Subject: Solar grasshopper toy

Hello,

We sell science toys online, mostly to parents and teachers, and want a small solar powered vibrating grasshopper. Put it in full sun and it should start by itself, shiver and wander about a smooth table. It arrives ready built. We don't want a battery to post, replace or explain.

We plan 300,000 a year. The factory cost should stay under 1 US dollar, without the packaging.

It has to look like a grasshopper: bright green, six legs, big eyes, and long antennae that sway as it runs. Antennae aside, it must stay within 55 mm long, 35 mm wide and 25 mm high, and weigh no more than 7 g, so that it fits our smallest mailer. Our lesson card does its sums with 1 V and 0.07 W in full sun, so please keep to those figures.

Most returns on our other small toys are for bits that arrive bent or loose. A leg pushed with 1 N at the foot should spring back. A 50 N pull on a leg, gripped close to the body, must not bring it out. The toy should still run after a 1 m drop onto a hard floor. Antennae will get squashed in the post and should recover.

It will live on windowsills, where it can reach 60 °C, and must not sag or come apart there. It doesn't have to attach to anything else.

How it is made, and by whom, is up to you.

Regards,
Product manager, science toys

The designer's answer:

**What makes so small a toy wander**

There is 0.07 W to spend, and at most 7 g to move. Walking legs would need a gear train, cranks and pivots, all of which eat into the dollar and the 7 g. An off-centre weight on a motor shaft needs none of that. If its pull exceeds the toy's weight, the feet unload once a turn and slip.

At the 7 g limit the toy weighs 0.069 N. A weight of 0.29 g, 0.9 mm off its axis, at 7,000 rpm (733 rad/s) pulls with 0.00029 × 0.0009 × 733² = 0.14 N, twice that limit. At 6.6 g the feet begin to unload at about 4,800 rpm, so there is room for a weaker sun.

The shaft must lie flat. A coin motor with an upright shaft would fit neatly under a panel, but its pull stays level, with no upward part to take the weight off the feet. A shaft along the body pulls sideways and up and down. Crossways is no use either: can, shaft and terminals are 17.2 mm long, and the abdomen is 8.4 mm wide.

**One volt from the back of an insect**

A silicon cell gives about 0.5 V, so 1 V takes two in series. A catalogue epoxy panel of 30 × 18 mm does this, rated 70 mA. Each of its cells is 26 × 6.8 mm, or 1.77 cm², so the rating asks for 40 mA/cm². That is the top of what silicon gives. But the silver fingers and the ribbon shade a tenth of each cell, so 1.59 cm² × 40 mA/cm² = about 64 mA, or 0.064 W, is the most to expect.

The toy therefore has a panel of 30 × 24 mm, made to order in the same way, with cells of 26 × 10 mm. Fingers and ribbon leave 2.33 cm² of each cell in the light. I count on 30 mA/cm², a quarter under the top, to allow for the epoxy and for warm cells: 2.33 cm² × 30 mA/cm² = 70 mA. That is an estimate, and samples must be measured; if they give more, the cells can be cut narrower on the same board. The wider panel adds 0.6 g and some cost.

A capacitor with a trigger circuit would run the toy in bursts in dim light. It would add a board and its parts, and the brief asks only for full sun. The panel therefore feeds the motor directly, with no switch.

The motor is a bought 6 × 12 mm coreless vibration motor, rated 1.5 V and 60 mA, with weight and leads fitted. At about 1 mN m/A, 70 mA gives 0.07 mN m at stall. Lifting the weight takes 0.00029 × 9.81 × 0.9 mm = 0.003 mN m, and brush drag is estimated at 0.007. It should start by itself.

**Legs that survive the post**

Legs moulded with the body would save six pieces. But 1 N at the rear toe acts 22.8 mm from the boss. At 40 MPa, ABS would need a leg 1.8 mm thick just to reach its yield point, with nothing left for a hot windowsill.

Spring wire of 0.7 mm has a section modulus of 0.0337 mm³, so the same push gives 22.8 / 0.0337 = about 680 MPa. Square to the line from boss to toe it acts at 26.6 mm, and gives about 790 MPa. Hard-drawn 301 stainless wire this thin yields above 1,200 MPa, so it takes that elastically; soft stainless, yielding near 250 MPa, would stay bent. 

The width limit sets the sweep. A rear leg reaches 24.3 mm from its root, and straight out sideways a pair would span 58 mm. Swept to 158 degrees from straight ahead, they span 28 mm. The front legs point 17 degrees out from ahead.

Each leg is bent in one plane, so left and right are the same piece. One short leg serves front and middle, and a long one the rear. The price is that the middle feet hang about 2.3 mm clear and the toy stands on four. A third length would put them down, but costs another part to set up and sort.

**Keeping the wire in the plastic**

Each root goes up into a 0.65 mm hole, which grips 3.6 mm of it. The interference takes the ABS to yield. With 40 MPa on the wire and a friction of 0.2, the grip is 40 × π × 0.7 × 3.6 × 0.2 = 63 N. Heat will relax it, so it can't carry the 50 N alone for years. The thigh therefore lies in a slot that stops the leg from swinging, and glue fills the slot.

**Why the head comes off**

The panel must stay in after a drop, so a tab laps each end: 1.5 mm at the head, 1.8 mm at the tail. The tab tips stand 26.7 mm apart and the panel is 30 mm long. With both tabs on one rigid moulding it could not go in, because there is at most 0.6 mm to slide back. A one-piece head would also be a solid lump, open below, or a closed hollow that no straight core could leave.

So the head is a separate shell with 1.1 mm walls, cemented on a tapered neck 2.4 mm long. The panel goes in first, rear edge against a 45 degree wedge under the tail tab. Its two solder joints drop into cups behind the head and centre it within 0.2 mm sideways. The head's tab then closes over the front. A rib under that tab leaves about 0.4 mm above the panel's edge, less than the joints' 0.6 mm height, so they can't climb out. Glue in the cups stops rattling.

**Two moulds without slides**

At 300,000 a year, injection moulding is the clear choice for body and head. ABS coloured through needs no paint, is tougher than polystyrene and softens well above 60 °C. The cost aim rules out slides, and that shapes both pieces.

The body opens up and down. Its trough, cups and neck are open at the top, where panel and head cover them. The leg holes run upright. The abdomen's rear end is open below, so that steel can reach up between the rails and form the underside of the tail tab. The head opens toward the face, which suits the antenna holes and the eye flats.

The motor lies in a half-round cradle with 0.07 mm for glue, its cap against a rib. The turning weight clears the cradle by 0.67 mm. Below the cradle the abdomen is about 1 mm thick. Under the motor's front end the chest is nearly 3 mm, so the gate goes into the chest to pack it.

**Eyes and antennae**

The eyes are bought 5 mm googly eyes, glued to flats. Wire antennae would kink in the mailer. Nylon filament of 0.5 mm should recover, and sways along its length. It comes heat-set in a curl, and both antennae are the same 83 mm cut.

**Order of assembly**

1. Press in the six legs and fill the slots with glue.
2. Solder motor to panel on the bench, and try the pair under a lamp. No iron then comes near the ABS.
3. Glue the motor into its cradle.
4. Put glue in the cups, push the panel under the tail tab and lower its front. The leads fold into the empty thorax.
5. Glue antennae and eyes to the head, then cement the head on.
6. Level the feet on a plate and run the toy.

The toy is closed for good, so a faulty one is replaced.

**Check against the brief**

- Size, antennae aside: met, at about 46 × 28 × 22 mm against 55 × 35 × 25 mm.
- Mass, 7 g: met. Panel 2.4, motor with weight 1.8, mouldings 1.3, legs 0.55, eyes and antennae 0.1 make about 6.1 g; with leads and glue it should stay within 6.6 g. The two short leads weigh under 0.1 g, so it would take about 0.8 g of glue, over half the mass of the mouldings, to reach 7 g.
- 1 V and 0.07 W: to be tested in the sun. 1 V × 70 mA = 0.07 W takes 30 mA/cm² from the cells, and silicon gives 40 at best. The 18 mm panel would stop at 0.064 W.
- Starts and wanders in full sun: to be tested. The 7,000 rpm is an estimate.
- No battery, ready built: met.
- Green, six legs, big eyes and long antennae: met. How far the antennae sway is to be tested.
- Leg springs back from 1 N: to be tested, for the socket's sake. The wire stays elastic, even in the long rear leg. How hard a sideways push presses on the slot's short cheeks must still be worked out.
- 50 N pull: to be tested, also after heat. The 63 N holds only for a fresh fit pulled straight down. Before release, sums are needed for the glue's share and for the boss wall when the pull is along the thigh.
- 1 m drop: to be tested. The energy is only 0.0066 × 9.8 × 1 = 0.065 J.
- Antennae recover: to be tested.
- 60 °C: the ABS is suited, as it softens near 95 °C; press fits, glue and the thin PVC eyes are to be tested.
- 300,000 a year: not shown yet. Moulding, wire forming, catalogue parts and a panel made to order all suit that volume, but the assembly line, with 1.8 million legs a year to press in, and the panel maker's output have to be planned.
- 1 dollar: not costed. Quotes for panel, motor, mouldings, legs and assembly must come in first. The slide-free moulds, shared legs, bought panel and motor, and lack of battery, switch and gears serve it; the wider panel works against it.

Weak spots: shade stops the toy at once, it can't be steered, the middle feet don't touch, the panel hides the middle legs from straight above, the thick chest may sink, and the weight turns in the open where fluff can reach it. The last two stay open: the chest must be cored out if it sinks, and the weight needs a guard if fluff stalls it.

Your lesson card counts on 0.07 W, so the toy should not go on sale until the panel has shown that figure in full sun.

design.py (build123d, millimetres) builds the pieces and their assembly, and ends with product, the parts list, where each made piece names the folder of its shop programs.

FILE: design.py
"""Solar vibrating grasshopper: a solar panel feeds a pager motor, whose off-centre weight shakes the toy along on its wire legs."""
import functools
import math

from build123d import *


# Sizes are in the body's frame: its origin is the middle of the panel's underside, and +x runs to the head.
DRAFT, SEAT_DRAFT = 1, 0.6  # on walls, and on faces that fit
SLOPE = math.tan(math.radians(DRAFT))
ON_BASE, HANGING = (Align.CENTER, Align.CENTER, Align.MIN), (Align.CENTER, Align.CENTER, Align.MAX)
SIDES = (1, -1)  # left, right
LEAD_IN, GLUE_LINE = 0.15, 0.07  # at the mouths of holes and cradle, and round motor and neck

# Epoxy solar panel 30 x 24, bought complete: two cells in series, each 2.6 cm2, give 1 V and 70 mA in full sun
PANEL_L, PANEL_W, BOARD_T = 30, 24, 1.0
RESIN_EDGE, RESIN_CROWN, RESIN_RUN = 0.1, 1.4, 6  # the meniscus rises from the edge to the crown over this run
CELL_L, CELL_W, CELL_T, CELL_GAP = 26, 10, 0.2, 0.4
CELL_X, CELL_Y = 0.3, (CELL_W + CELL_GAP) / 2
FINGERS, FINGER_PITCH, FINGER_W, GRID_T, GRID_MARGIN = 6, 1.8, 0.12, 0.03, 0.3
RIBBON_W, RIBBON_T, RIBBON_FOOT, RIBBON_GAP = 0.8, 0.1, 0.6, 0.3
RIBBON_X = CELL_X + (CELL_L - RIBBON_W) / 2
PAD_X, PAD_Y, PAD_D, PAD_H, PAD_R = 13.1, 5.7, 1.6, 0.6, 0.4  # the two solder joints drop into the shoulder cups, and centre the panel within 0.2
LEAD_D = 0.6

# Skin. Rows: x, half width, height of the widest line, top, bottom, fullness above, fullness below (0 is an ellipse)
FORE_ROWS = [
    (-0.5, 5.2, 0.6, 2.8, -9.4, 0.5, 0.3),
    (4.0, 5.2, 0.6, 2.8, -9.4, 0.5, 0.3),
    (9.0, 5.2, 0.6, 2.9, -9.2, 0.5, 0.2),
    (13.0, 5.2, 0.6, 3.3, -8.9, 0.6, 0.1),
    (15.2, 5.2, 0.6, 3.3, -8.7, 0.6, 0.0),
    (17.2, 5.0, 0.5, 3.2, -8.0, 0.5, -0.1),
    (18.7, 4.6, 0.2, 3.0, -6.9, 0.4, -0.2),
    (20.0, 4.0, -0.1, 2.5, -5.6, 0.2, -0.2),
    (21.1, 3.1, -0.4, 1.8, -4.2, 0.1, -0.1),
    (21.8, 2.0, -0.7, 0.8, -2.9, 0.0, 0.0),
    (22.2, 0.6, -0.9, -0.4, -1.5, 0.0, 0.0),
]
# The head is a thin shell, moulded on its own and cemented on at the seam round its back, so that neither mould needs a slide
SKULL_ROWS = [  # its inside
    (14.5, 4.1, 0.6, 2.2, -7.7, 0.6, 0.0),
    (16.9, 3.9, 0.5, 2.1, -6.9, 0.5, -0.1),
    (18.3, 3.6, 0.2, 1.9, -5.9, 0.4, -0.2),
    (19.4, 3.1, -0.1, 1.6, -4.7, 0.2, -0.2),
    (20.4, 2.3, -0.4, 1.0, -3.4, 0.1, -0.1),
]
HEAD_WALL, HEAD_EDGE = 1.1, 0.25
NECK_L, NECK_WALL, LEDGE_Y, LEDGE_T = 2.4, 1.1, 3.1, 0.9  # a tapered spigot centres the head, and two ledges in the head lie on its rim
TAIL_Z = -0.6  # the widest line of abdomen and tail
HIND_ROWS = [
    (2.5, 4.2, TAIL_Z, 3.5, -7.6, 0.4, 0.8),
    (-9.5, 4.2, TAIL_Z, 3.5, -7.6, 0.4, 0.8),
    (-13.0, 4.2, TAIL_Z, 3.5, -7.5, 0.4, 0.8),
    (-15.5, 4.0, TAIL_Z, 2.8, -6.4, 0.3, 0.5),
    (-17.4, 3.2, TAIL_Z, 1.9, -4.7, 0.1, 0.3),
    (-18.9, 2.1, TAIL_Z, 0.9, -3.0, 0.0, 0.1),
    (-19.8, 1.2, TAIL_Z, 0.2, -1.8, 0.0, 0.0),
    (-20.1, 0.4, TAIL_Z, -0.3, -1.0, 0.0, 0.0),
]
HEAD_X, TAIL_X = 15.6, -15.6  # the panel lies between these two faces
THORAX_HALF = 4.4
CHEST_STEP = [(-0.3, -6.5), (2.6, -9.7)]  # slant from the abdomen down to the chest
TAB_W, TAB_LEAN, TAB_EDGE = 3.8, 0.8, 0.3  # the two tabs over the panel's ends
CROWN_TAB_X, CROWN_TAB_Z, TAIL_TAB_X, TAIL_TAB_Z = 13.5, 2.25, -13.2, 2.4  # the undersides of their tips clear the poured resin by 0.4
# The tail tab's root is a 45 degree wedge: it stops the panel by its edge, thick or thin, and holds it down on the rails
WEDGE_Z, WEDGE_RISE = BOARD_T + RESIN_EDGE + 0.05, 0.8
KEEPER_W, KEEPER_Z = 1.0, 1.1  # a rib under the crown tab keeps the solder joints in their cups
TAIL_CUT = [(-10.0, -8.0), (-11.0, -3.0), (-21.0, -1.5)]  # open end of the abdomen, and the underside of the rails
TAIL_CUT_R, RAIL_EDGE, RAIL_Y = 0.8, 0.3, 2.7
TAIL_POCKET_X, TAIL_POCKET_Z, TAIL_POCKET_R = -18.9, 0.2, 0.6
DIMPLE_AT, DIMPLE_D, DIMPLE_DEPTH, DIMPLE_TILT = (-16.8, 0, 1.95), 1.4, 0.3, 28  # on the tail's back
SHOULDER_X, SHOULDER_Y, SHOULDER_D, SHOULDER_Z, SHOULDER_R, SHOULDER_WALL = PAD_X, 7.7, 4.8, -3.2, 2.1, 1.0
BOSS_X, BOSS_PITCH, BOSS_Y, BOSS_D, BOSS_Z, BOSS_EDGE, BOSS_BLEND = 10.3, 5.0, 4.7, 3.0, -6.8, 0.4, 0.25
GROOVE_X, GROOVE_PITCH, GROOVE_W, GROOVE_DEPTH, GROOVE_R = 6.5, 3.3, 1.4, 0.4, 5.0  # three across the chest
SLOT_X, SLOT_PITCH, SLOT_TOPS, KEEL_W = -8.4, 2.8, (-3.8, -4.5, -5.1), 1.4  # three pairs of slots in the abdomen
SLOT_W, SLOT_H, SLOT_FLARE, SLOT_R = 1.8, 5, 4, 0.4
FLUTE_AT, FLUTE_R, FLUTE_ROUND = (-1.0, -2.3), 5.3, 2.0  # each slot lies in a round flute that dies out on keel and flank
ROOM_W, ROOM_Z, FRONT_WALL = 4.4, -7.5, 1.0  # deeper floor and front wall of the room for the leads
CORNER_R = 0.4  # inside the front wall and the tail
STOP_T, STOP_Z = 1.0, -5.4  # rib ahead of the motor

# Coreless vibration motor 6 x 12, bought with its weight and leads. Along its own axis
MOTOR_D, MOTOR_L, MOTOR_X, MOTOR_Z = 6.0, 12.0, -7.7, -3.5
CAN_WALL, TUBE_D, TUBE_L = 0.25, 2.0, 7.2
SHAFT_D, SHAFT_OUT, SHAFT_IN, SHAFT_PLAY = 0.8, 4.8, 10.6, 0.03
SLEEVE_D, SLEEVE_L = 1.5, 1.0
MAGNET_D, MAGNET_Z, MAGNET_L = 4.3, -0.8, 6.2
COIL_D, COIL_BORE, COIL_Z, COIL_L = 5.2, 4.6, -1.0, 7.6
HUB_T, END_PLAY = 0.9, 0.1
COMMUTATOR_D, COMMUTATOR_L, SEGMENTS = 1.3, 1.6, 5
SEGMENT_T, SEGMENT_GAP, RISER_W = 0.1, 0.08, 0.4  # the segments lie apart on the hub's plastic sleeve
CAP_T, CAP_SPIGOT, CAP_BORE, CAP_FLOOR = 0.8, 2.2, 4.4, 1.3
BRUSH_L, BRUSH_W, BRUSH_T, BRUSH_Z, BRUSH_PRESS = 2.2, 0.6, 0.04, -9.3, 0.05
POST_D, POST_OUT, POST_X, POST_Y = 0.5, 0.4, COMMUTATOR_D / 2 - BRUSH_PRESS, 1.6

# Its weight: a fan round a small staked hub, 0.29 g at 0.9 mm off the axis. At 7,000 rpm it pulls with 0.14 N, over twice what the toy weighs
WEIGHT_R, WEIGHT_FAN, WEIGHT_HUB, WEIGHT_L, WEIGHT_EDGE, WEIGHT_MOUTH = 2.4, 160, 2.1, 4.0, 0.2, 0.1
STAKE_L, STAKE_DEPTH = 1.5, 0.2  # the dent that locks the hub on the shaft

# Legs: thigh, shank, slope of the shank, foot. Front and middle legs are copies of one piece
WIRE_D, WIRE_CHAMFER, BEND_R, THIGH_Z = 0.7, 0.1, 1.4, -5.4  # spring wire bends on an inside radius of 1.5 d
ROOT_L = 5.2  # the upright end runs through the boss to just under the panel
SHORT_LEG, LONG_LEG = (9.8, 10.3, 83, 2.7), (14.0, 15.8, 61, 2.6)
SWEEPS = (17, 150, 158)  # front, middle and rear leg, from straight ahead
SOCKET_D = WIRE_D - 0.05  # the root is pressed into its hole, 3.6 long, and the thigh into a slot that pinches it and is then filled with glue

# Googly eyes
EYE_D, EYE_BACK_T, DOME_D, DOME_H, DOME_T, DOME_R, PUPIL_D = 5.0, 0.3, 4.3, 2.2, 0.15, 1.4, 1.8
EYE_AT, EYE_YAW, EYE_DIP = (18.7, 3.9, -1.7), 24, 14

# Antennae: two equal lengths cut from one spool of filament, which keeps the spool's heat-set curl. Each lies in arcs: radius, angle, and the twist before it
ANTENNA_D, ANTENNA_HOLE, ANTENNA_Y, ANTENNA_Z = 0.5, 0.65, 1.0, -0.4
ANTENNA_X, ANTENNA_ROOT = 19.1, 3.0  # the straight end reaches into the hollow of the head, where a bead of glue locks it
LEFT_CURL = [(9, 14, -40), (14, 63, 48), (18, 56, -6), (17, 55, 9), (15, 55, 0), (15, 53, 16)]
RIGHT_CURL = [(3, 27, -119), (19, 44, -77), (19, 50, 4), (20, 46, -9), (17, 60, 5), (13, 60, 15)]

# Elastic play of the limbs while the toy shakes, in degrees
LEG_FLEX, ANTENNA_SWAY = 2, 8


def polar(length, angle):
    return Vector(length * math.cos(math.radians(angle)), length * math.sin(math.radians(angle)))


def arch(half, base, crown, full):
    """Control points of the upper or lower half of a skin section, from flank to flank."""
    rise, h = 0.63 + 0.4 * full, crown - base
    side = [(half, base), (half - SLOPE * rise * abs(h), base + rise * h), ((0.51 + 0.35 * full) * half, base + (1.6 - rise / 2) * h)]
    return side + [(-y, z) for y, z in reversed(side)]


def faired(rows, count=24):
    """Rows at even steps, on curves that pass through the given ones without overshooting."""
    steps = [math.hypot(b[0] - a[0], b[1] - a[1]) for a, b in zip(rows, rows[1:])]
    rates = [[(v - u) / h for u, v in zip(a, b)] for a, b, h in zip(rows, rows[1:], steps)]
    slopes = [rates[0], *([2 * p * q / (p + q) if p * q > 0 else 0 for p, q in zip(a, b)] for a, b in zip(rates, rates[1:])), rates[-1]]
    for i in range(count):
        s, k = i * sum(steps) / (count - 1), 0
        while k < len(steps) - 1 and s > steps[k]:
            s, k = s - steps[k], k + 1
        t, h = s / steps[k], steps[k]
        yield [(1 - t) ** 2 * ((1 + 2 * t) * a + t * h * p) + t * t * ((3 - 2 * t) * b + (t - 1) * h * q) for a, b, p, q in zip(rows[k], rows[k + 1], slopes[k], slopes[k + 1])]


def skin(rows):
    """A smooth solid through the rows."""
    with BuildPart() as hull:
        for x, half, widest, top, bottom, full_above, full_below in faired(rows):
            with BuildSketch(Plane.YZ.offset(x)):
                with BuildLine():
                    Bezier(*arch(half, widest, top, full_above))
                    Bezier(*arch(half, widest, bottom, full_below))
                make_face()
        loft()
    return hull.part


def eye_plane(side):
    """The flat on a cheek; its y runs down the face."""
    x, y, z = EYE_AT
    out = polar(1, side * (90 - EYE_YAW)) - Vector(0, 0, math.tan(math.radians(EYE_DIP)))
    return Plane((x, side * y, z), x_dir=out.cross(Vector(0, 0, 1)), z_dir=out)


def leg_place(pair, side):
    return Pos(BOSS_X - pair * BOSS_PITCH, side * BOSS_Y, THIGH_Z) * Rot(0, 0, side * SWEEPS[pair])


@functools.cache
def fore_skin():
    """Head and thorax flow into one another."""
    return skin(FORE_ROWS)


def skull(inset):
    """The inside of the head, flattened behind the eyes; with an inset, the outside and the inside of the neck."""
    with BuildPart() as room:
        add(skin([(x, half - inset, widest, top - inset, bottom + inset, *full) for x, half, widest, top, bottom, *full in SKULL_ROWS]))
        with Locations(*[eye_plane(side).offset(-HEAD_WALL - inset) for side in SIDES]):
            Cylinder(2 * EYE_D, 3, align=ON_BASE, mode=Mode.SUBTRACT)
    return room.part


def seam_plane(lean):
    """The front of the thorax: it leans back for the cavity's draft (1), and forward inside the neck for the core's (-1)."""
    return Plane((HEAD_X, 0, 0), z_dir=(1, 0, -lean * math.tan(math.radians(SEAT_DRAFT))))


def thorax():
    """The skin behind the head, pared down to the flanks of the trough."""
    with BuildPart() as chest:
        add(fore_skin())
        with BuildSketch(Plane.YZ.offset(HEAD_X)):
            Trapezoid(2 * THORAX_HALF, 12, 90 - DRAFT, rotation=180, align=(Align.CENTER, Align.MIN))
        extrude(amount=-20, mode=Mode.INTERSECT)
        split(bisect_by=seam_plane(1), keep=Keep.BOTTOM)
        with BuildSketch(Plane.XZ):
            (x0, z0), (x1, z1) = CHEST_STEP
            Polygon((-2, 1), (-2, z1), (x1, z1), (x0, z0), (x0, 1), align=None)
        extrude(amount=6, both=True, mode=Mode.SUBTRACT)
        # Grooves across the chest, running out on the flanks
        for k in range(3):
            x = GROOVE_X + k * GROOVE_PITCH
            floor = min(faired(FORE_ROWS), key=lambda row: abs(row[0] - x))[4] + GROOVE_DEPTH
            with BuildSketch(Plane.XZ):
                with Locations((x, floor)):
                    Polygon((0, 0), (-GROOVE_W, -2 * GROOVE_DEPTH), (GROOVE_W, -2 * GROOVE_DEPTH), align=None)
            spine = Axis((0, 0, floor + GROOVE_R), (1, 0, 0))
            add(revolve(axis=spine, revolution_arc=140, mode=Mode.PRIVATE).rotate(spine, -70), mode=Mode.SUBTRACT)
    return chest.part


def neck(inset):
    """The spigot that carries the head; with more inset than the glue line, its hollow."""
    with BuildPart() as spigot:
        with Locations((HEAD_X + NECK_L, 0, 0)):
            Box(NECK_L + FRONT_WALL / 2, 12, 12, align=(Align.MAX, Align.CENTER, Align.MAX))
        add(skull(inset), mode=Mode.INTERSECT)
        if inset > GLUE_LINE:
            split(bisect_by=seam_plane(-1), keep=Keep.TOP)
    return spigot.part


def tail_tab_underside():
    """From the wedge's foot on the tail's face to the tab's tip."""
    edge = Vector(-PANEL_L / 2, WEDGE_Z)
    return [(TAIL_X, WEDGE_Z + TAIL_X - edge.X), (edge.X + WEDGE_RISE, WEDGE_Z + WEDGE_RISE), (TAIL_TAB_X, TAIL_TAB_Z)]


def hind_body():
    """Abdomen, rails, tail and tail tab: one skin, notched above for the panel and cut away below for the weight."""
    with BuildPart() as notch:
        with Locations((TAIL_X, 0, 0)):
            Box(20, 12, 6, align=(Align.MIN, Align.CENTER, Align.MIN))
        with BuildSketch(Plane.XZ):
            Polygon(*tail_tab_underside(), (TAIL_TAB_X - TAB_LEAN, 5), (TAIL_X, 5), align=None)
        extrude(amount=TAB_W / 2, both=True, mode=Mode.SUBTRACT)
    with BuildPart() as hind:
        add(skin(HIND_ROWS))
        with BuildSketch(Plane.XZ) as under:
            Polygon(*TAIL_CUT, (TAIL_CUT[2][0], TAIL_CUT[0][1]), align=None)
            fillet(under.vertices().sort_by_distance(TAIL_CUT[1])[0], TAIL_CUT_R)
        extrude(amount=6, both=True, mode=Mode.SUBTRACT)
        fillet([e for e in hind.edges(Select.LAST) if e.geom_type != GeomType.LINE and (e @ 0.5).X < TAIL_CUT[0][0] and (e @ 0.5).Z < TAIL_CUT[2][1]], RAIL_EDGE)
        add(notch.part, mode=Mode.SUBTRACT)
        fillet(hind.edges().sort_by_distance((TAIL_TAB_X, 0, 4))[0], TAB_EDGE)
        with Locations(Pos(DIMPLE_AT) * Rot(0, -DIMPLE_TILT, 0)):
            Cone(DIMPLE_D / 2, DIMPLE_D / 2 + 2 * DIMPLE_DEPTH, 3 * DIMPLE_DEPTH, align=ON_BASE, mode=Mode.SUBTRACT)
    return hind.part


def cradle_section():
    """The inside of the trough: a half round with drafted flanks, and a lead-in at the rim."""
    r = MOTOR_D / 2 + GLUE_LINE
    with BuildSketch() as section:
        with BuildLine():
            lip = polar(r, -DRAFT) + Vector(0, MOTOR_Z)
            flank = Vector(lip.X - lip.Y * SLOPE, -2 * LEAD_IN)
            rim = Vector(flank.X + LEAD_IN, 0)
            ThreePointArc((-lip.X, lip.Y), (0, MOTOR_Z - r), lip)
            Polyline(lip, flank, rim, *[(-p.X, p.Y) for p in (rim, flank, lip)])
        make_face()
    return section.sketch


@functools.cache
def trough():
    """The motor's cradle, which runs on between the rails, and the deeper room ahead of it."""
    stop_x, wall_x = MOTOR_X + MOTOR_L, HEAD_X - FRONT_WALL
    with BuildPart() as room:
        with BuildSketch(Plane.YZ.offset(TAIL_X)):
            add(cradle_section())
        extrude(amount=HEAD_X - TAIL_X)
        with BuildSketch(Plane.YZ.offset(stop_x + STOP_T)):
            with Locations((0, ROOM_Z)):
                SlotOverall(ROOM_W + 1, ROOM_W, rotation=90, align=(Align.MIN, Align.CENTER))
        extrude(amount=HEAD_X - stop_x - STOP_T)
        with Locations((stop_x, 0, STOP_Z)):
            Box(STOP_T, 8, 3, align=(Align.MIN, Align.CENTER, Align.MAX), mode=Mode.SUBTRACT)
        # The front wall, on which the panel's edge lies
        with BuildSketch():
            with Locations((wall_x, 0)):
                Rectangle(2, 10, align=(Align.MIN, Align.CENTER))
        extrude(amount=ROOM_Z - 1, taper=-DRAFT, mode=Mode.SUBTRACT)
        fillet(room.faces().sort_by(Axis.X)[-1].edges().sort_by(Axis.Z)[:-1], CORNER_R)
        # Behind the weight the rails turn in with the tail, and so keep their wall
        with BuildSketch():
            Polygon((TAIL_X, RAIL_Y), (TAIL_TAB_X, MOTOR_D / 2 + 2 * LEAD_IN), (TAIL_X, MOTOR_D), align=None)
            mirror(about=Plane.XZ)
        extrude(amount=MOTOR_D, dir=(0, 0, -1), mode=Mode.SUBTRACT)
    return room.part


def shoulders(inset):
    """The two cups behind the head, which carry the panel's front end; with an inset, their hollow, which takes the solder joints and their glue."""
    with BuildPart() as boat:
        with BuildSketch():
            with Locations((SHOULDER_X, 0)):
                SlotOverall(2 * (SHOULDER_Y - inset), SHOULDER_D - 2 * inset, rotation=90)
        extrude(amount=SHOULDER_Z + inset, taper=DRAFT)
        fillet(boat.edges().group_by(Axis.Z)[0], SHOULDER_R - inset)
        with Locations((SHOULDER_X, 0, 0)):
            Box(SHOULDER_D + 1, TAB_W + 1, 10, mode=Mode.SUBTRACT)
    return boat.part


def with_bosses(hull, pairs):
    """The hull with those pairs of leg bosses, blended into its flanks."""
    with BuildPart() as ribs:
        with BuildSketch():
            with Locations(*[(BOSS_X - pair * BOSS_PITCH, 0) for pair in pairs]):
                SlotCenterToCenter(2 * BOSS_Y, BOSS_D, rotation=90)
        extrude(amount=BOSS_Z, taper=DRAFT)
        fillet(ribs.edges().group_by(Axis.Z)[0], BOSS_EDGE)
    with BuildPart() as flanks:
        add(hull)
        add(ribs.part)
        fillet([e for e in new_edges(hull, ribs.part, combined=flanks.part) if (e @ 0.5).Z < -BOSS_BLEND / 2], BOSS_BLEND)
    return flanks.part


def tail_pocket():
    """The tail is hollow from below."""
    with BuildPart() as pocket:
        with BuildSketch(Plane.XY.offset(TAIL_POCKET_Z)) as plan:
            Polygon((TAIL_X, TAB_W / 2), (TAIL_POCKET_X, 0), (TAIL_X, -TAB_W / 2), align=None)
            fillet(plan.vertices().sort_by(Axis.X)[0], TAIL_POCKET_R)
        extrude(amount=4, dir=(0, 0, -1))
        fillet(pocket.edges().group_by(Axis.Z)[-1].sort_by(Axis.X)[:-1], CORNER_R)
    return pocket.part


def belly_slots():
    with BuildPart() as slots:
        for k, top in enumerate(SLOT_TOPS):
            with BuildSketch(Plane.XZ.offset(KEEL_W / 2)) as slot:
                with Locations((SLOT_X + k * SLOT_PITCH, top)):
                    Trapezoid(SLOT_W, SLOT_H, 90 - SLOT_FLARE, align=(Align.CENTER, Align.MAX))
                fillet(slot.vertices().group_by(Axis.Y)[-1], SLOT_R)
            extrude(amount=4)
        mirror(about=Plane.XZ)
    return slots.part


def belly_flutes(side):
    y, z = FLUTE_AT
    spine = Axis((0, side * y, z), (-side, 0, 0))
    with BuildPart() as flutes:
        with BuildSketch(Plane.XY.offset(z)):
            with Locations(*[(SLOT_X + k * SLOT_PITCH, side * (y + FLUTE_R + FLUTE_ROUND)) for k in range(len(SLOT_TOPS))]):
                Circle(FLUTE_ROUND)
            with Locations((SLOT_X - SLOT_PITCH / 2, 0)):
                Rectangle(len(SLOT_TOPS) * SLOT_PITCH - 0.1, 30, align=(Align.MIN, Align.CENTER), mode=Mode.INTERSECT)
        revolve(axis=spine, revolution_arc=120)
    return flutes.part


def leg_socket():
    """An upright hole that grips the leg's root, and a slot that grips its thigh: its roof is the leg's stop, and its cheeks set the sweep."""
    r, top = SOCKET_D / 2, BEND_R + LEAD_IN
    with BuildPart() as socket:
        with BuildSketch(Plane.XY.offset(top)):
            with Locations((-r, 0)):
                SlotOverall(BOSS_D, SOCKET_D, align=(Align.MIN, Align.CENTER))
        extrude(amount=-top - 2.5, taper=-SEAT_DRAFT)
        with BuildSketch(Plane.XZ) as roof:
            Polygon((r, WIRE_D / 2), (BOSS_D, WIRE_D / 2), (BOSS_D, 2 * top), (r, 2 * top), align=None)
            fillet(roof.vertices().sort_by_distance((0, 0))[0], BEND_R - WIRE_D / 2)
        extrude(amount=WIRE_D, both=True, mode=Mode.SUBTRACT)
        with Locations((0, 0, top)):
            Cylinder(r, -THIGH_Z - top, align=ON_BASE)
        with Locations((0, 0, BOSS_Z - THIGH_Z + 2 * LEAD_IN)):
            Cone(r + 2 * LEAD_IN, r, 4 * LEAD_IN, align=HANGING)
    return socket.part


@functools.cache
def make_body():
    with BuildPart() as body:
        add(with_bosses(thorax(), (0, 1)))
        add(with_bosses(hind_body(), (2,)))
        add(shoulders(0))
        add(neck(GLUE_LINE))
        for hollow in (trough(), neck(GLUE_LINE + NECK_WALL), shoulders(SHOULDER_WALL), tail_pocket(), belly_slots(), *map(belly_flutes, SIDES)):
            add(hollow, mode=Mode.SUBTRACT)
        with Locations(*[leg_place(pair, side) for pair in range(3) for side in SIDES]):
            add(leg_socket(), mode=Mode.SUBTRACT)
    return body.part


def head_ribs():
    """The keeper along the roof and the two ledges; all thicken toward the face, for draft."""
    face_x = SKULL_ROWS[-1][0] + 0.1
    with BuildPart() as ribs:
        with BuildSketch(Plane.YZ.offset(CROWN_TAB_X + 0.1)):
            with Locations((0, KEEPER_Z)):
                Rectangle(KEEPER_W, CROWN_TAB_Z + 0.1 - KEEPER_Z, align=(Align.CENTER, Align.MIN))
        extrude(amount=face_x - CROWN_TAB_X, taper=-SEAT_DRAFT)
        with BuildSketch(Plane.XZ):
            Polygon((CROWN_TAB_X, CROWN_TAB_Z + 0.2), (CROWN_TAB_X, 0), (HEAD_X + 2, 0), align=None)
        extrude(amount=KEEPER_W, both=True, mode=Mode.SUBTRACT)
        with BuildSketch(Plane.YZ.offset(HEAD_X)):
            with Locations((LEDGE_Y, GLUE_LINE)):
                Rectangle(HEAD_WALL, LEDGE_T, align=(Align.MIN, Align.MIN))
            mirror(about=Plane.YZ)
        extrude(amount=NECK_L + HEAD_WALL, taper=-SEAT_DRAFT)
        add(fore_skin(), mode=Mode.INTERSECT)
    return ribs.part


@functools.cache
def make_head():
    with BuildPart() as head:
        with Locations((HEAD_X, 0, 0)):
            Box(10, 30, 30, align=(Align.MIN, Align.CENTER, Align.CENTER))
        with BuildSketch(Plane.XZ):
            Polygon((CROWN_TAB_X, CROWN_TAB_Z), (HEAD_X, CROWN_TAB_Z - 0.05), (HEAD_X, 5), (CROWN_TAB_X + TAB_LEAN, 5), align=None)
        extrude(amount=TAB_W / 2, both=True)
        add(fore_skin(), mode=Mode.INTERSECT)
        fillet(head.edges().sort_by_distance((CROWN_TAB_X, 0, 3.5))[0], TAB_EDGE)
        fillet([e for e in head.edges() if e.geom_type != GeomType.LINE and all(abs((e @ t).X - HEAD_X) < 0.01 for t in (0, 1))], HEAD_EDGE)
        add(skull(0), mode=Mode.SUBTRACT)
        add(head_ribs())
        # Flats for the eyes, and holes for the antennae
        with Locations(*[eye_plane(side) for side in SIDES]):
            Cylinder(EYE_D, 3, align=ON_BASE, mode=Mode.SUBTRACT)
        with Locations(*[Plane((ANTENNA_X + ANTENNA_ROOT, side * ANTENNA_Y, ANTENNA_Z), z_dir=(1, 0, 0)) for side in SIDES]):
            Cylinder(ANTENNA_HOLE / 2, ANTENNA_ROOT, align=HANGING, mode=Mode.SUBTRACT)
            Cone(ANTENNA_HOLE / 2, ANTENNA_HOLE / 2 + 2 * LEAD_IN, 6 * LEAD_IN, mode=Mode.SUBTRACT)
    return head.part


def leg_corners(thigh, shank, slope, foot):
    """Root, hip, knee, ankle and toe, in the leg's own plane."""
    knee = Vector(thigh, 0)
    ankle = knee + polar(shank, -slope)
    return [Vector(0, ROOT_L), Vector(0, 0), knee, ankle, ankle + Vector(foot, 0)]


def bent_leg(sizes):
    with BuildPart() as leg:
        with BuildLine(Plane.XZ):
            FilletPolyline(*[(p.X, p.Y) for p in leg_corners(*sizes)], radius=BEND_R)
        with BuildSketch(Plane.XY.offset(ROOT_L)):
            Circle(WIRE_D / 2)
        sweep()
        chamfer(leg.faces().filter_by(GeomType.PLANE).edges(), WIRE_CHAMFER)
    return leg.part


def make_short_leg():
    return bent_leg(SHORT_LEG)


def make_long_leg():
    return bent_leg(LONG_LEG)


def curl_line(curl):
    """Starts along +x; the first twist counts from +y."""
    at, ahead, toward = Vector(ANTENNA_ROOT, 0, 0), Vector(1, 0, 0), Vector(0, 1, 0)
    with BuildLine() as line:
        Line((0, 0, 0), at)
        for radius, angle, twist in curl:
            toward = toward.rotate(Axis((0, 0, 0), ahead), twist)
            step = polar(1, angle)
            end = at + ahead * (radius * step.Y) + toward * (radius * (1 - step.X))
            TangentArc(at, end, tangent=ahead)
            at, ahead, toward = end, ahead * step.X + toward * step.Y, toward * step.X - ahead * step.Y
    return line.wire()


def curled_filament(curl):
    with BuildPart() as antenna:
        with BuildSketch(Plane.YZ):
            Circle(ANTENNA_D / 2)
        sweep(path=curl_line(curl))
    return antenna.part


def make_left_antenna():
    return curled_filament(LEFT_CURL)


def make_right_antenna():
    return curled_filament(RIGHT_CURL)


def make_panel_board():
    with BuildPart() as board:
        with BuildSketch():
            Rectangle(PANEL_L, PANEL_W)
        extrude(amount=BOARD_T)
    return board.part


def make_panel_terminal():
    """A tinned pad on the panel's back, with the solder that holds a lead."""
    with BuildPart() as joint:
        Cylinder(PAD_D / 2, PAD_H, align=HANGING)
        fillet(joint.edges().sort_by(Axis.Z)[0], PAD_R)
    return joint.part


def make_solar_cell():
    with BuildPart() as cell:
        Box(CELL_L, CELL_W, CELL_T, align=ON_BASE)
    return cell.part


def make_cell_electrode():
    """The cell's front contact: silver fingers between a bus bar at the head end and a fine cross line at the tail end."""
    with BuildPart() as comb:
        with BuildSketch(Plane.XY.offset(CELL_T)):
            with GridLocations(0, FINGER_PITCH, 1, FINGERS):
                Rectangle(CELL_L, FINGER_W)
            with Locations((RIBBON_X - CELL_X, 0)):
                Rectangle(RIBBON_W, CELL_W - 2 * GRID_MARGIN)
            with Locations(((FINGER_W - CELL_L) / 2, 0)):
                Rectangle(FINGER_W, CELL_W - 2 * GRID_MARGIN)
        extrude(amount=GRID_T)
    return comb.part


def make_ribbon():
    """Lies on a cell's bus bar, and steps down on the outer side, away from the other cell, to its land on the board."""
    start, edge, top = GRID_MARGIN - CELL_W / 2, CELL_W / 2 + RIBBON_GAP, CELL_T + GRID_T
    with BuildPart() as ribbon:
        with BuildSketch(Plane.YZ):
            Polygon((start, top), (edge, top), (edge, 0), (edge + RIBBON_FOOT, 0), (edge + RIBBON_FOOT, RIBBON_T),
                    (edge + RIBBON_T, RIBBON_T), (edge + RIBBON_T, top + RIBBON_T), (start, top + RIBBON_T), align=None)
        extrude(amount=RIBBON_W / 2, both=True)
    return ribbon.part


def ribbon_place(side):
    return Pos(RIBBON_X, side * CELL_Y, 0) * Rot(0, 0, 90 - side * 90)


def make_resin_dome():
    """Clear epoxy, poured over the cells; it stands on the board as a pillow."""
    steps = 12
    with BuildPart() as dome:
        for k in range(steps + 1):
            x = -PANEL_L / 2 * math.cos(math.pi * k / steps)
            rise = RESIN_CROWN * (1 - 0.97 * max(1 - (PANEL_L / 2 - abs(x)) / RESIN_RUN, 0) ** 2.5)
            with BuildSketch(Plane.YZ.offset(x)):
                with BuildLine():
                    side = [(PANEL_W / 2, RESIN_EDGE), (PANEL_W / 2 - RESIN_RUN / 5, RESIN_EDGE + rise), (PANEL_W / 2 - RESIN_RUN / 2, RESIN_EDGE + 1.1 * rise)]
                    Bezier(*side, *[(-y, z) for y, z in reversed(side)])
                    Polyline(side[0], (PANEL_W / 2, 0), (-PANEL_W / 2, 0), (-PANEL_W / 2, RESIN_EDGE))
                make_face()
        loft()
        with Locations(*[(CELL_X, side * CELL_Y, 0) for side in SIDES]):
            add(make_solar_cell(), mode=Mode.SUBTRACT)
            add(make_cell_electrode(), mode=Mode.SUBTRACT)
        with Locations(*map(ribbon_place, SIDES)):
            add(make_ribbon(), mode=Mode.SUBTRACT)
    return dome.part


def sleeve(outside, bore, top, length):
    """A plain ring that hangs from the height top."""
    with BuildPart() as ring:
        with BuildSketch(Plane.XY.offset(top)):
            Circle(outside / 2)
            Circle(bore / 2, mode=Mode.SUBTRACT)
        extrude(amount=-length)
    return ring.part


def make_motor_can():
    """The drawn can, with the tube that carries magnet and bearings."""
    with BuildPart() as can:
        Cylinder(MOTOR_D / 2, MOTOR_L - CAP_T, align=HANGING)
        fillet(can.edges().sort_by(Axis.Z)[-1], CAN_WALL)
        add(sleeve(MOTOR_D - 2 * CAN_WALL, TUBE_D, -CAN_WALL, MOTOR_L), mode=Mode.SUBTRACT)
        with Locations((0, 0, -TUBE_L)):
            Cylinder(TUBE_D / 2, MOTOR_L, align=HANGING, mode=Mode.SUBTRACT)
        Hole(SLEEVE_D / 2)
    return can.part


def make_motor_magnet():
    return sleeve(MAGNET_D, TUBE_D, MAGNET_Z, MAGNET_L)


def make_motor_bearing():
    return sleeve(SLEEVE_D, SHAFT_D + SHAFT_PLAY, 0, SLEEVE_L)


def make_motor_cap():
    with BuildPart() as cap:
        with Locations((0, 0, -MOTOR_L)):
            Cylinder(MOTOR_D / 2, CAP_T, align=ON_BASE)
            Cylinder(MOTOR_D / 2 - CAN_WALL, CAP_T + CAP_SPIGOT, align=ON_BASE)
        with Locations((0, 0, CAP_FLOOR - MOTOR_L)):
            Cylinder(CAP_BORE / 2, CAP_SPIGOT, align=ON_BASE, mode=Mode.SUBTRACT)
        with Locations(*[(side * POST_X, side * POST_Y, 0) for side in SIDES]):
            Cylinder(POST_D / 2, MOTOR_L, align=HANGING, mode=Mode.SUBTRACT)
    return cap.part


def make_motor_brush():
    """A leaf that lies on the commutator, on a post that comes out through the cap as a terminal."""
    with BuildPart() as brush:
        with Locations((POST_X, POST_Y, BRUSH_Z)):
            Cylinder(POST_D / 2, MOTOR_L + POST_OUT + BRUSH_Z, align=HANGING)
            Box(BRUSH_T, BRUSH_L, BRUSH_W, align=(Align.MIN, Align.MAX, Align.MAX))
    return brush.part


def make_motor_shaft():
    with BuildPart() as shaft:
        with Locations((0, 0, SHAFT_OUT)):
            Cylinder(SHAFT_D / 2, SHAFT_OUT + SHAFT_IN, align=HANGING)
        chamfer(shaft.edges().filter_by(GeomType.CIRCLE), 0.1)
    return shaft.part


def make_motor_coil():
    """The hollow winding, which turns in the gap between magnet and can."""
    return sleeve(COIL_D, COIL_BORE, COIL_Z, COIL_L)


def make_motor_hub():
    """Ties the coil to the shaft; its nose runs against the inner bearing, and its sleeve insulates the commutator."""
    back = COIL_Z - COIL_L
    with BuildPart() as hub:
        add(sleeve(COIL_BORE, SHAFT_D, back + HUB_T, HUB_T))
        add(sleeve(SLEEVE_D, SHAFT_D, -TUBE_L - END_PLAY, HUB_T))
        add(sleeve(COMMUTATOR_D - 2 * SEGMENT_T, SHAFT_D, back, COMMUTATOR_L))
    return hub.part


def make_motor_commutator():
    """Separate segments: each is a shell on the hub's sleeve, with a riser along the hub's back to its tap of the coil."""
    back, r = COIL_Z - COIL_L, COMMUTATOR_D / 2
    arc, root = 360 / SEGMENTS - math.degrees(SEGMENT_GAP / r), r - SEGMENT_T / 2
    with BuildPart() as segment:
        with BuildSketch(Rot(0, 0, -arc / 2) * Plane.XZ.location):
            with Locations((r, back)):
                Rectangle(SEGMENT_T, COMMUTATOR_L, align=Align.MAX)
        revolve(axis=Axis.Z, revolution_arc=arc)
        with Locations((root, 0, back)):
            Box((COIL_D + COIL_BORE) / 4 - root, RISER_W, SEGMENT_T, align=(Align.MIN, Align.CENTER, Align.MAX))
    with BuildPart() as commutator:
        with PolarLocations(0, SEGMENTS, start_angle=-18):
            add(segment.part)
    return commutator.part


def make_weight():
    """The fan lies toward +x; the motor's maker stakes the hub on the shaft."""
    with BuildPart() as weight:
        with BuildSketch() as fan:
            with BuildLine():
                rim = CenterArc((0, 0), WEIGHT_R, -WEIGHT_FAN / 2, WEIGHT_FAN)
                Polyline(rim @ 1, (0, 0), rim @ 0)
            make_face()
            Circle(WEIGHT_HUB / 2)
            fillet(fan.vertices(), WEIGHT_EDGE)
        extrude(amount=WEIGHT_L)
        Hole(SHAFT_D / 2)
        chamfer(weight.edges().filter_by(lambda edge: edge.is_closed), WEIGHT_MOUTH)
        with Locations((STAKE_DEPTH - WEIGHT_HUB / 2, 0, WEIGHT_L / 2)):
            Box(STAKE_DEPTH, WEIGHT_HUB, STAKE_L, align=(Align.MAX, Align.CENTER, Align.CENTER), mode=Mode.SUBTRACT)
    return weight.part


def make_eye_back():
    with BuildPart() as back:
        Cylinder(EYE_D / 2, EYE_BACK_T, align=ON_BASE)
    return back.part


def make_eye_dome():
    with BuildPart() as dome:
        with BuildSketch(Plane.XZ) as wall:
            r, top = DOME_D / 2, EYE_BACK_T + DOME_H
            Polygon((0, top), (r - 0.2, top), (r, EYE_BACK_T + DOME_T), (EYE_D / 2, EYE_BACK_T + DOME_T), (EYE_D / 2, EYE_BACK_T),
                    (r - DOME_T, EYE_BACK_T), (r - 0.2 - DOME_T, top - DOME_T), (0, top - DOME_T), align=None)
            fillet(wall.vertices().sort_by_distance((r - 0.2, top))[0], DOME_R)
            fillet(wall.vertices().sort_by_distance((r - 0.2 - DOME_T, top - DOME_T))[0], DOME_R - DOME_T)
        revolve(axis=Axis.Z)
    return dome.part


def make_pupil():
    with BuildPart() as pupil:
        Sphere(PUPIL_D / 2)
    return pupil.part


def stance():
    """The toy stands nose down on its front toes and rear heels; the middle feet hang clear."""
    toe, heel = leg_corners(*SHORT_LEG)[-1], leg_corners(*LONG_LEG)[-2] + Vector(BEND_R / 2, 0)
    toe, heel = ((leg_place(pair, 1) * Pos(p.X, 0, p.Y - WIRE_D / 2)).position for pair, p in ((0, toe), (2, heel)))
    pitch = Rot(0, math.degrees(math.atan2(toe.Z - heel.Z, toe.X - heel.X)), 0)
    return Pos(0, 0, -(pitch * Pos(toe)).position.Z) * pitch


STANCE = stance()
DECK = STANCE * Pos(0, 0, BOARD_T)
MOTOR = STANCE * Plane((MOTOR_X, 0, MOTOR_Z), x_dir=(0, 0, 1), z_dir=(-1, 0, 0)).location
EYES = [STANCE * eye_plane(side).location for side in SIDES]
ANTENNAE = [STANCE * Pos(ANTENNA_X, side * ANTENNA_Y, ANTENNA_Z) for side in SIDES]
LEGS = [STANCE * leg_place(pair, side) for pair in range(3) for side in SIDES]


def point(x, y, z, frame=STANCE):
    return list((frame * Pos(x, y, z)).position)


def way(x, y, z, frame=STANCE):
    return list((frame * Pos(x, y, z)).position - frame.position)


if __name__ == "__main__":
    short_leg, long_leg = make_short_leg(), make_long_leg()
    cell, electrode, ribbon, terminal = make_solar_cell(), make_cell_electrode(), make_ribbon(), make_panel_terminal()
    bearing, brush = make_motor_bearing(), make_motor_brush()
    eye_back, eye_dome, pupil = make_eye_back(), make_eye_dome(), make_pupil()
    assembly = Compound(children=[
        STANCE * make_body(),  # Body-1
        STANCE * make_head(),  # Head-1
        *[place * short_leg for place in LEGS[:4]],  # Short leg
        *[place * long_leg for place in LEGS[4:]],  # Long leg
        STANCE * make_panel_board(),  # Panel board-1
        *[STANCE * Pos(PAD_X, side * PAD_Y, 0) * terminal for side in SIDES],  # Panel terminal
        *[DECK * Pos(CELL_X, side * CELL_Y, 0) * cell for side in SIDES],  # Solar cell
        *[DECK * Pos(CELL_X, side * CELL_Y, 0) * electrode for side in SIDES],  # Cell electrode
        *[DECK * ribbon_place(side) * ribbon for side in SIDES],  # Ribbon
        DECK * make_resin_dome(),  # Resin dome-1
        MOTOR * make_motor_can(),  # Motor can-1
        MOTOR * make_motor_magnet(),  # Motor magnet-1
        *[MOTOR * Pos(0, 0, z) * bearing for z in (0, SLEEVE_L - TUBE_L)],  # Motor bearing
        MOTOR * make_motor_cap(),  # Motor cap-1
        *[MOTOR * Rot(0, 0, turn) * brush for turn in (0, 180)],  # Motor brush
        MOTOR * make_motor_shaft(),  # Motor shaft-1
        MOTOR * make_motor_hub(),  # Motor hub-1
        MOTOR * make_motor_coil(),  # Motor coil-1
        MOTOR * make_motor_commutator(),  # Motor commutator-1
        MOTOR * Pos(0, 0, SHAFT_OUT - WEIGHT_L) * make_weight(),  # Weight-1
        *[place * eye_back for place in EYES],  # Eye back
        *[place * eye_dome for place in EYES],  # Eye dome
        *[place * Pos(0, (DOME_D - PUPIL_D) / 2 - 2 * DOME_T, EYE_BACK_T + PUPIL_D / 2) * pupil for place in EYES],  # Pupil
        ANTENNAE[0] * make_left_antenna(),  # Left antenna-1
        ANTENNAE[1] * make_right_antenna(),  # Right antenna-1
    ])

    motor = "coreless vibration motor 6 x 12 with weight and leads, 1.5 V 60 mA"
    panel = "epoxy solar panel 30 x 24, made to order, two cells 26 x 10, 1 V 70 mA"
    filament = "green nylon monofilament 0.5, heat-set on a 34 mm spool, cut 83 long"
    eye = "googly eye 5 mm"
    motor_fixed = ["Motor can-1", "Motor magnet-1", "Motor bearing-1", "Motor bearing-2", "Motor cap-1", "Motor brush-1", "Motor brush-2"]
    motor_turning = ["Motor shaft-1", "Motor hub-1", "Motor coil-1", "Motor commutator-1", "Weight-1"]
    panel_parts = ["Panel board-1", "Resin dome-1", *[f"{piece}-{n}" for piece in ("Panel terminal", "Solar cell", "Cell electrode", "Ribbon") for n in (1, 2)]]
    legs = {"left front leg": "Short leg-1", "right front leg": "Short leg-2", "left middle leg": "Short leg-3", "right middle leg": "Short leg-4",
            "left rear leg": "Long leg-1", "right rear leg": "Long leg-2"}
    antennae = {"left antenna": "Left antenna-1", "right antenna": "Right antenna-1"}
    up, down, ahead, behind = way(0, 0, 1), way(0, 0, -1), way(1, 0, 0), way(-1, 0, 0)

    def lead(side, colour):
        """From a motor terminal in a slack bend through the thorax, and into a cup onto its pad: long enough to hold the panel 10 mm above the body."""
        return {"d": LEAD_D, "finish": colour + " plastic", "through": [
            ["body", point(side * POST_X, side * POST_Y, -MOTOR_L - POST_OUT, MOTOR), ahead],
            ["body", point(PAD_X - 2, side * LEAD_D, ROOM_Z + 1.5), ahead],
            ["body", point(PAD_X, side * LEAD_D, ROOM_Z + 3.5), up],
            ["body", point(PAD_X, side * LEAD_D, -2.5), up],
            ["body", point(PAD_X, side * (LEAD_D + 2), -0.5), way(0, side, 0)],
            ["body", point(PAD_X, side * (PAD_Y - PAD_D / 2), -PAD_H / 2 - 0.05), way(0, side, 0)]]}

    def shake(beat):
        """Half a turn of the weight: it unloads the left legs and the right ones in turn, and the antennae swing more slowly."""
        flex = {name: LEG_FLEX * ((beat + k) % 2) * (beat < 24) for k, name in enumerate(legs)}
        sway = {name: round(ANTENNA_SWAY * math.sin(beat * math.pi / period), 1) for name, period in zip(antennae, (2, 3))}
        return {"move": {"motor": 180 * beat, **flex, **sway}, "seconds": 0.25, "steady": True}

    product = {
        "name": "Solar vibrating grasshopper",
        "yearly": 300000,
        "pieces": {
            "Body": {"folder": "body", "material": "ABS", "finish": "#7fd00f plastic"},
            "Head": {"folder": "head", "material": "ABS", "finish": "#7fd00f plastic"},
            "Short leg": {"folder": "short_leg", "material": "stainless spring steel 301", "finish": "stainless steel"},
            "Long leg": {"folder": "long_leg", "material": "stainless spring steel 301", "finish": "stainless steel"},
            "Left antenna": {"bought": filament, "material": "PA6", "finish": "#45dd68 plastic", "flexible": True, "grams": 0.02},
            "Right antenna": {"bought": filament, "material": "PA6", "finish": "#45dd68 plastic", "flexible": True, "grams": 0.02},
            "Panel board": {"bought": panel, "material": "FR4", "finish": "black plastic", "grams": 1.33},
            "Panel terminal": {"bought": panel, "material": "tin", "finish": "tin", "grams": 0.008},
            "Solar cell": {"bought": panel, "material": "silicon", "finish": "#141a30 plastic", "grams": 0.12},
            "Cell electrode": {"bought": panel, "material": "silver", "finish": "silver", "grams": 0.008},
            "Ribbon": {"bought": panel, "material": "copper", "finish": "tin", "grams": 0.008},
            "Resin dome": {"bought": panel, "material": "resin", "finish": "clear", "grams": 0.8},
            "Weight": {"bought": motor, "material": "sintered steel", "finish": "nickel", "grams": 0.29},
            "Motor can": {"bought": motor, "material": "steel", "finish": "nickel", "grams": 0.53},
            "Motor magnet": {"bought": motor, "material": "NdFeB", "finish": "nickel", "grams": 0.53},
            "Motor bearing": {"bought": motor, "material": "sintered bronze", "finish": "bronze", "grams": 0.01},
            "Motor cap": {"bought": motor, "material": "PBT-GF30", "finish": "black plastic", "grams": 0.07},
            "Motor brush": {"bought": motor, "material": "phosphor bronze", "finish": "brass", "grams": 0.006},
            "Motor shaft": {"bought": motor, "material": "stainless steel 420", "finish": "steel", "grams": 0.06},
            "Motor hub": {"bought": motor, "material": "PBT-GF30", "finish": "white plastic", "grams": 0.02},
            "Motor coil": {"bought": motor, "material": "copper", "finish": "copper", "grams": 0.22},
            "Motor commutator": {"bought": motor, "material": "copper", "finish": "copper", "grams": 0.01},
            "Eye back": {"bought": eye, "material": "PVC", "finish": "white plastic", "grams": 0.008},
            "Eye dome": {"bought": eye, "material": "PVC", "finish": "clear", "grams": 0.008},
            "Pupil": {"bought": eye, "material": "PVC", "finish": "black plastic", "grams": 0.004, "rattles": True},
        },
        "bodies": {"body": ["Body-1"], "rotor": motor_turning, **{name: [copy] for name, copy in antennae.items()}},
        "joins": [
            *[[copy, "Body-1", how] for copy in legs.values() for how in ("press", "glue")],
            *[[copy, "Head-1", "glue"] for copy in [*antennae.values(), "Eye back-1", "Eye back-2"]],
            ["Resin dome-1", "Panel board-1", "glue"],  # the panel comes so: its resin bonds to the board as it cures
            ["Head-1", "Body-1", "glue"],  # solvent cement on the neck and the seam
            ["Panel board-1", "Body-1", "glue"],  # tabs and cups hold it captive; glue in both cups stops it rattling, and beds the joints and the leads' ends
            ["Motor can-1", "Body-1", "glue"],
        ],
        "joints": [
            {"name": "motor", "type": "hinge", "on": "body", "moves": "rotor", "at": point(0, 0, 0, MOTOR), "axis": behind},
            *[{"name": name, "type": "hinge", "on": "body", "moves": name, "at": point(ANTENNA_ROOT, 0, 0, place), "axis": ahead, "range": [-ANTENNA_SWAY, ANTENNA_SWAY], "flexes": copy}
              for (name, copy), place in zip(antennae.items(), ANTENNAE)],
        ],
        # At 1 V: 7,000 rpm, and at stall 1 mN m/A times the panel's 70 mA. The weight's own moment at rest is 0.003 mN m
        "drives": [{"joint": "motor", "by": ["Motor can-1", "Motor shaft-1"], "rated": 0.00003, "peak": 0.00007, "speed": 42000, "brake": False}],
        "limbs": [{"name": name, "of": copy, "box": [[BOSS_D / 2, -1, -20], [30, 1, 1]], "at": point(BOSS_D / 2, 0, 0, place), "axis": way(0, -1, 0, place), "range": [0, LEG_FLEX]}
                  for (name, copy), place in zip(legs.items(), LEGS)],
        # One rail: the panel, 1 V and 70 mA in full sun. It feeds the motor (1.5 V, 60 mA) directly, plus by the red lead and minus by the blue one, both 32 AWG.
        # There is no driver, switch, store or sensor: shade stops the toy.
        "cables": [lead(1, "blue"), lead(-1, "red")],
        "order": [
            {"put": ["Body-1"]},
            {"put": [*legs.values()], "from": down, "travel": 8},
            # Motor and panel are soldered together on the bench and tried under a lamp before either goes in
            {"put": [*motor_fixed, *motor_turning], "from": up, "travel": 12},
            # The panel's rear edge is pushed home under the tail tab, and its front is lowered until the joints lie in the cups
            {"put": panel_parts, "path": [way(3, 0, 0), way(0, 0, 8)],
             "turn": {"at": point(-PANEL_L / 2, 0, 0), "axis": [0, -1, 0], "angle": math.degrees((PAD_H + LEAD_IN) / (PANEL_L / 2 + PAD_X))}},
            {"group": "head", "steps": [
                {"put": ["Head-1"]},
                {"put": [*antennae.values()], "from": ahead, "travel": 5},
                *[{"put": [f"Eye back-{n}", f"Eye dome-{n}", f"Pupil-{n}"], "from": way(0, 0, 1, EYES[n - 1]), "travel": 5} for n in (1, 2)]]},
            {"put": ["@head"], "from": ahead, "travel": 6},
        ],
        "show": [shake(beat) for beat in range(1, 25)],
        "spec": {"grams": 6.6, "volts": 1, "watts": 0.07},
    }
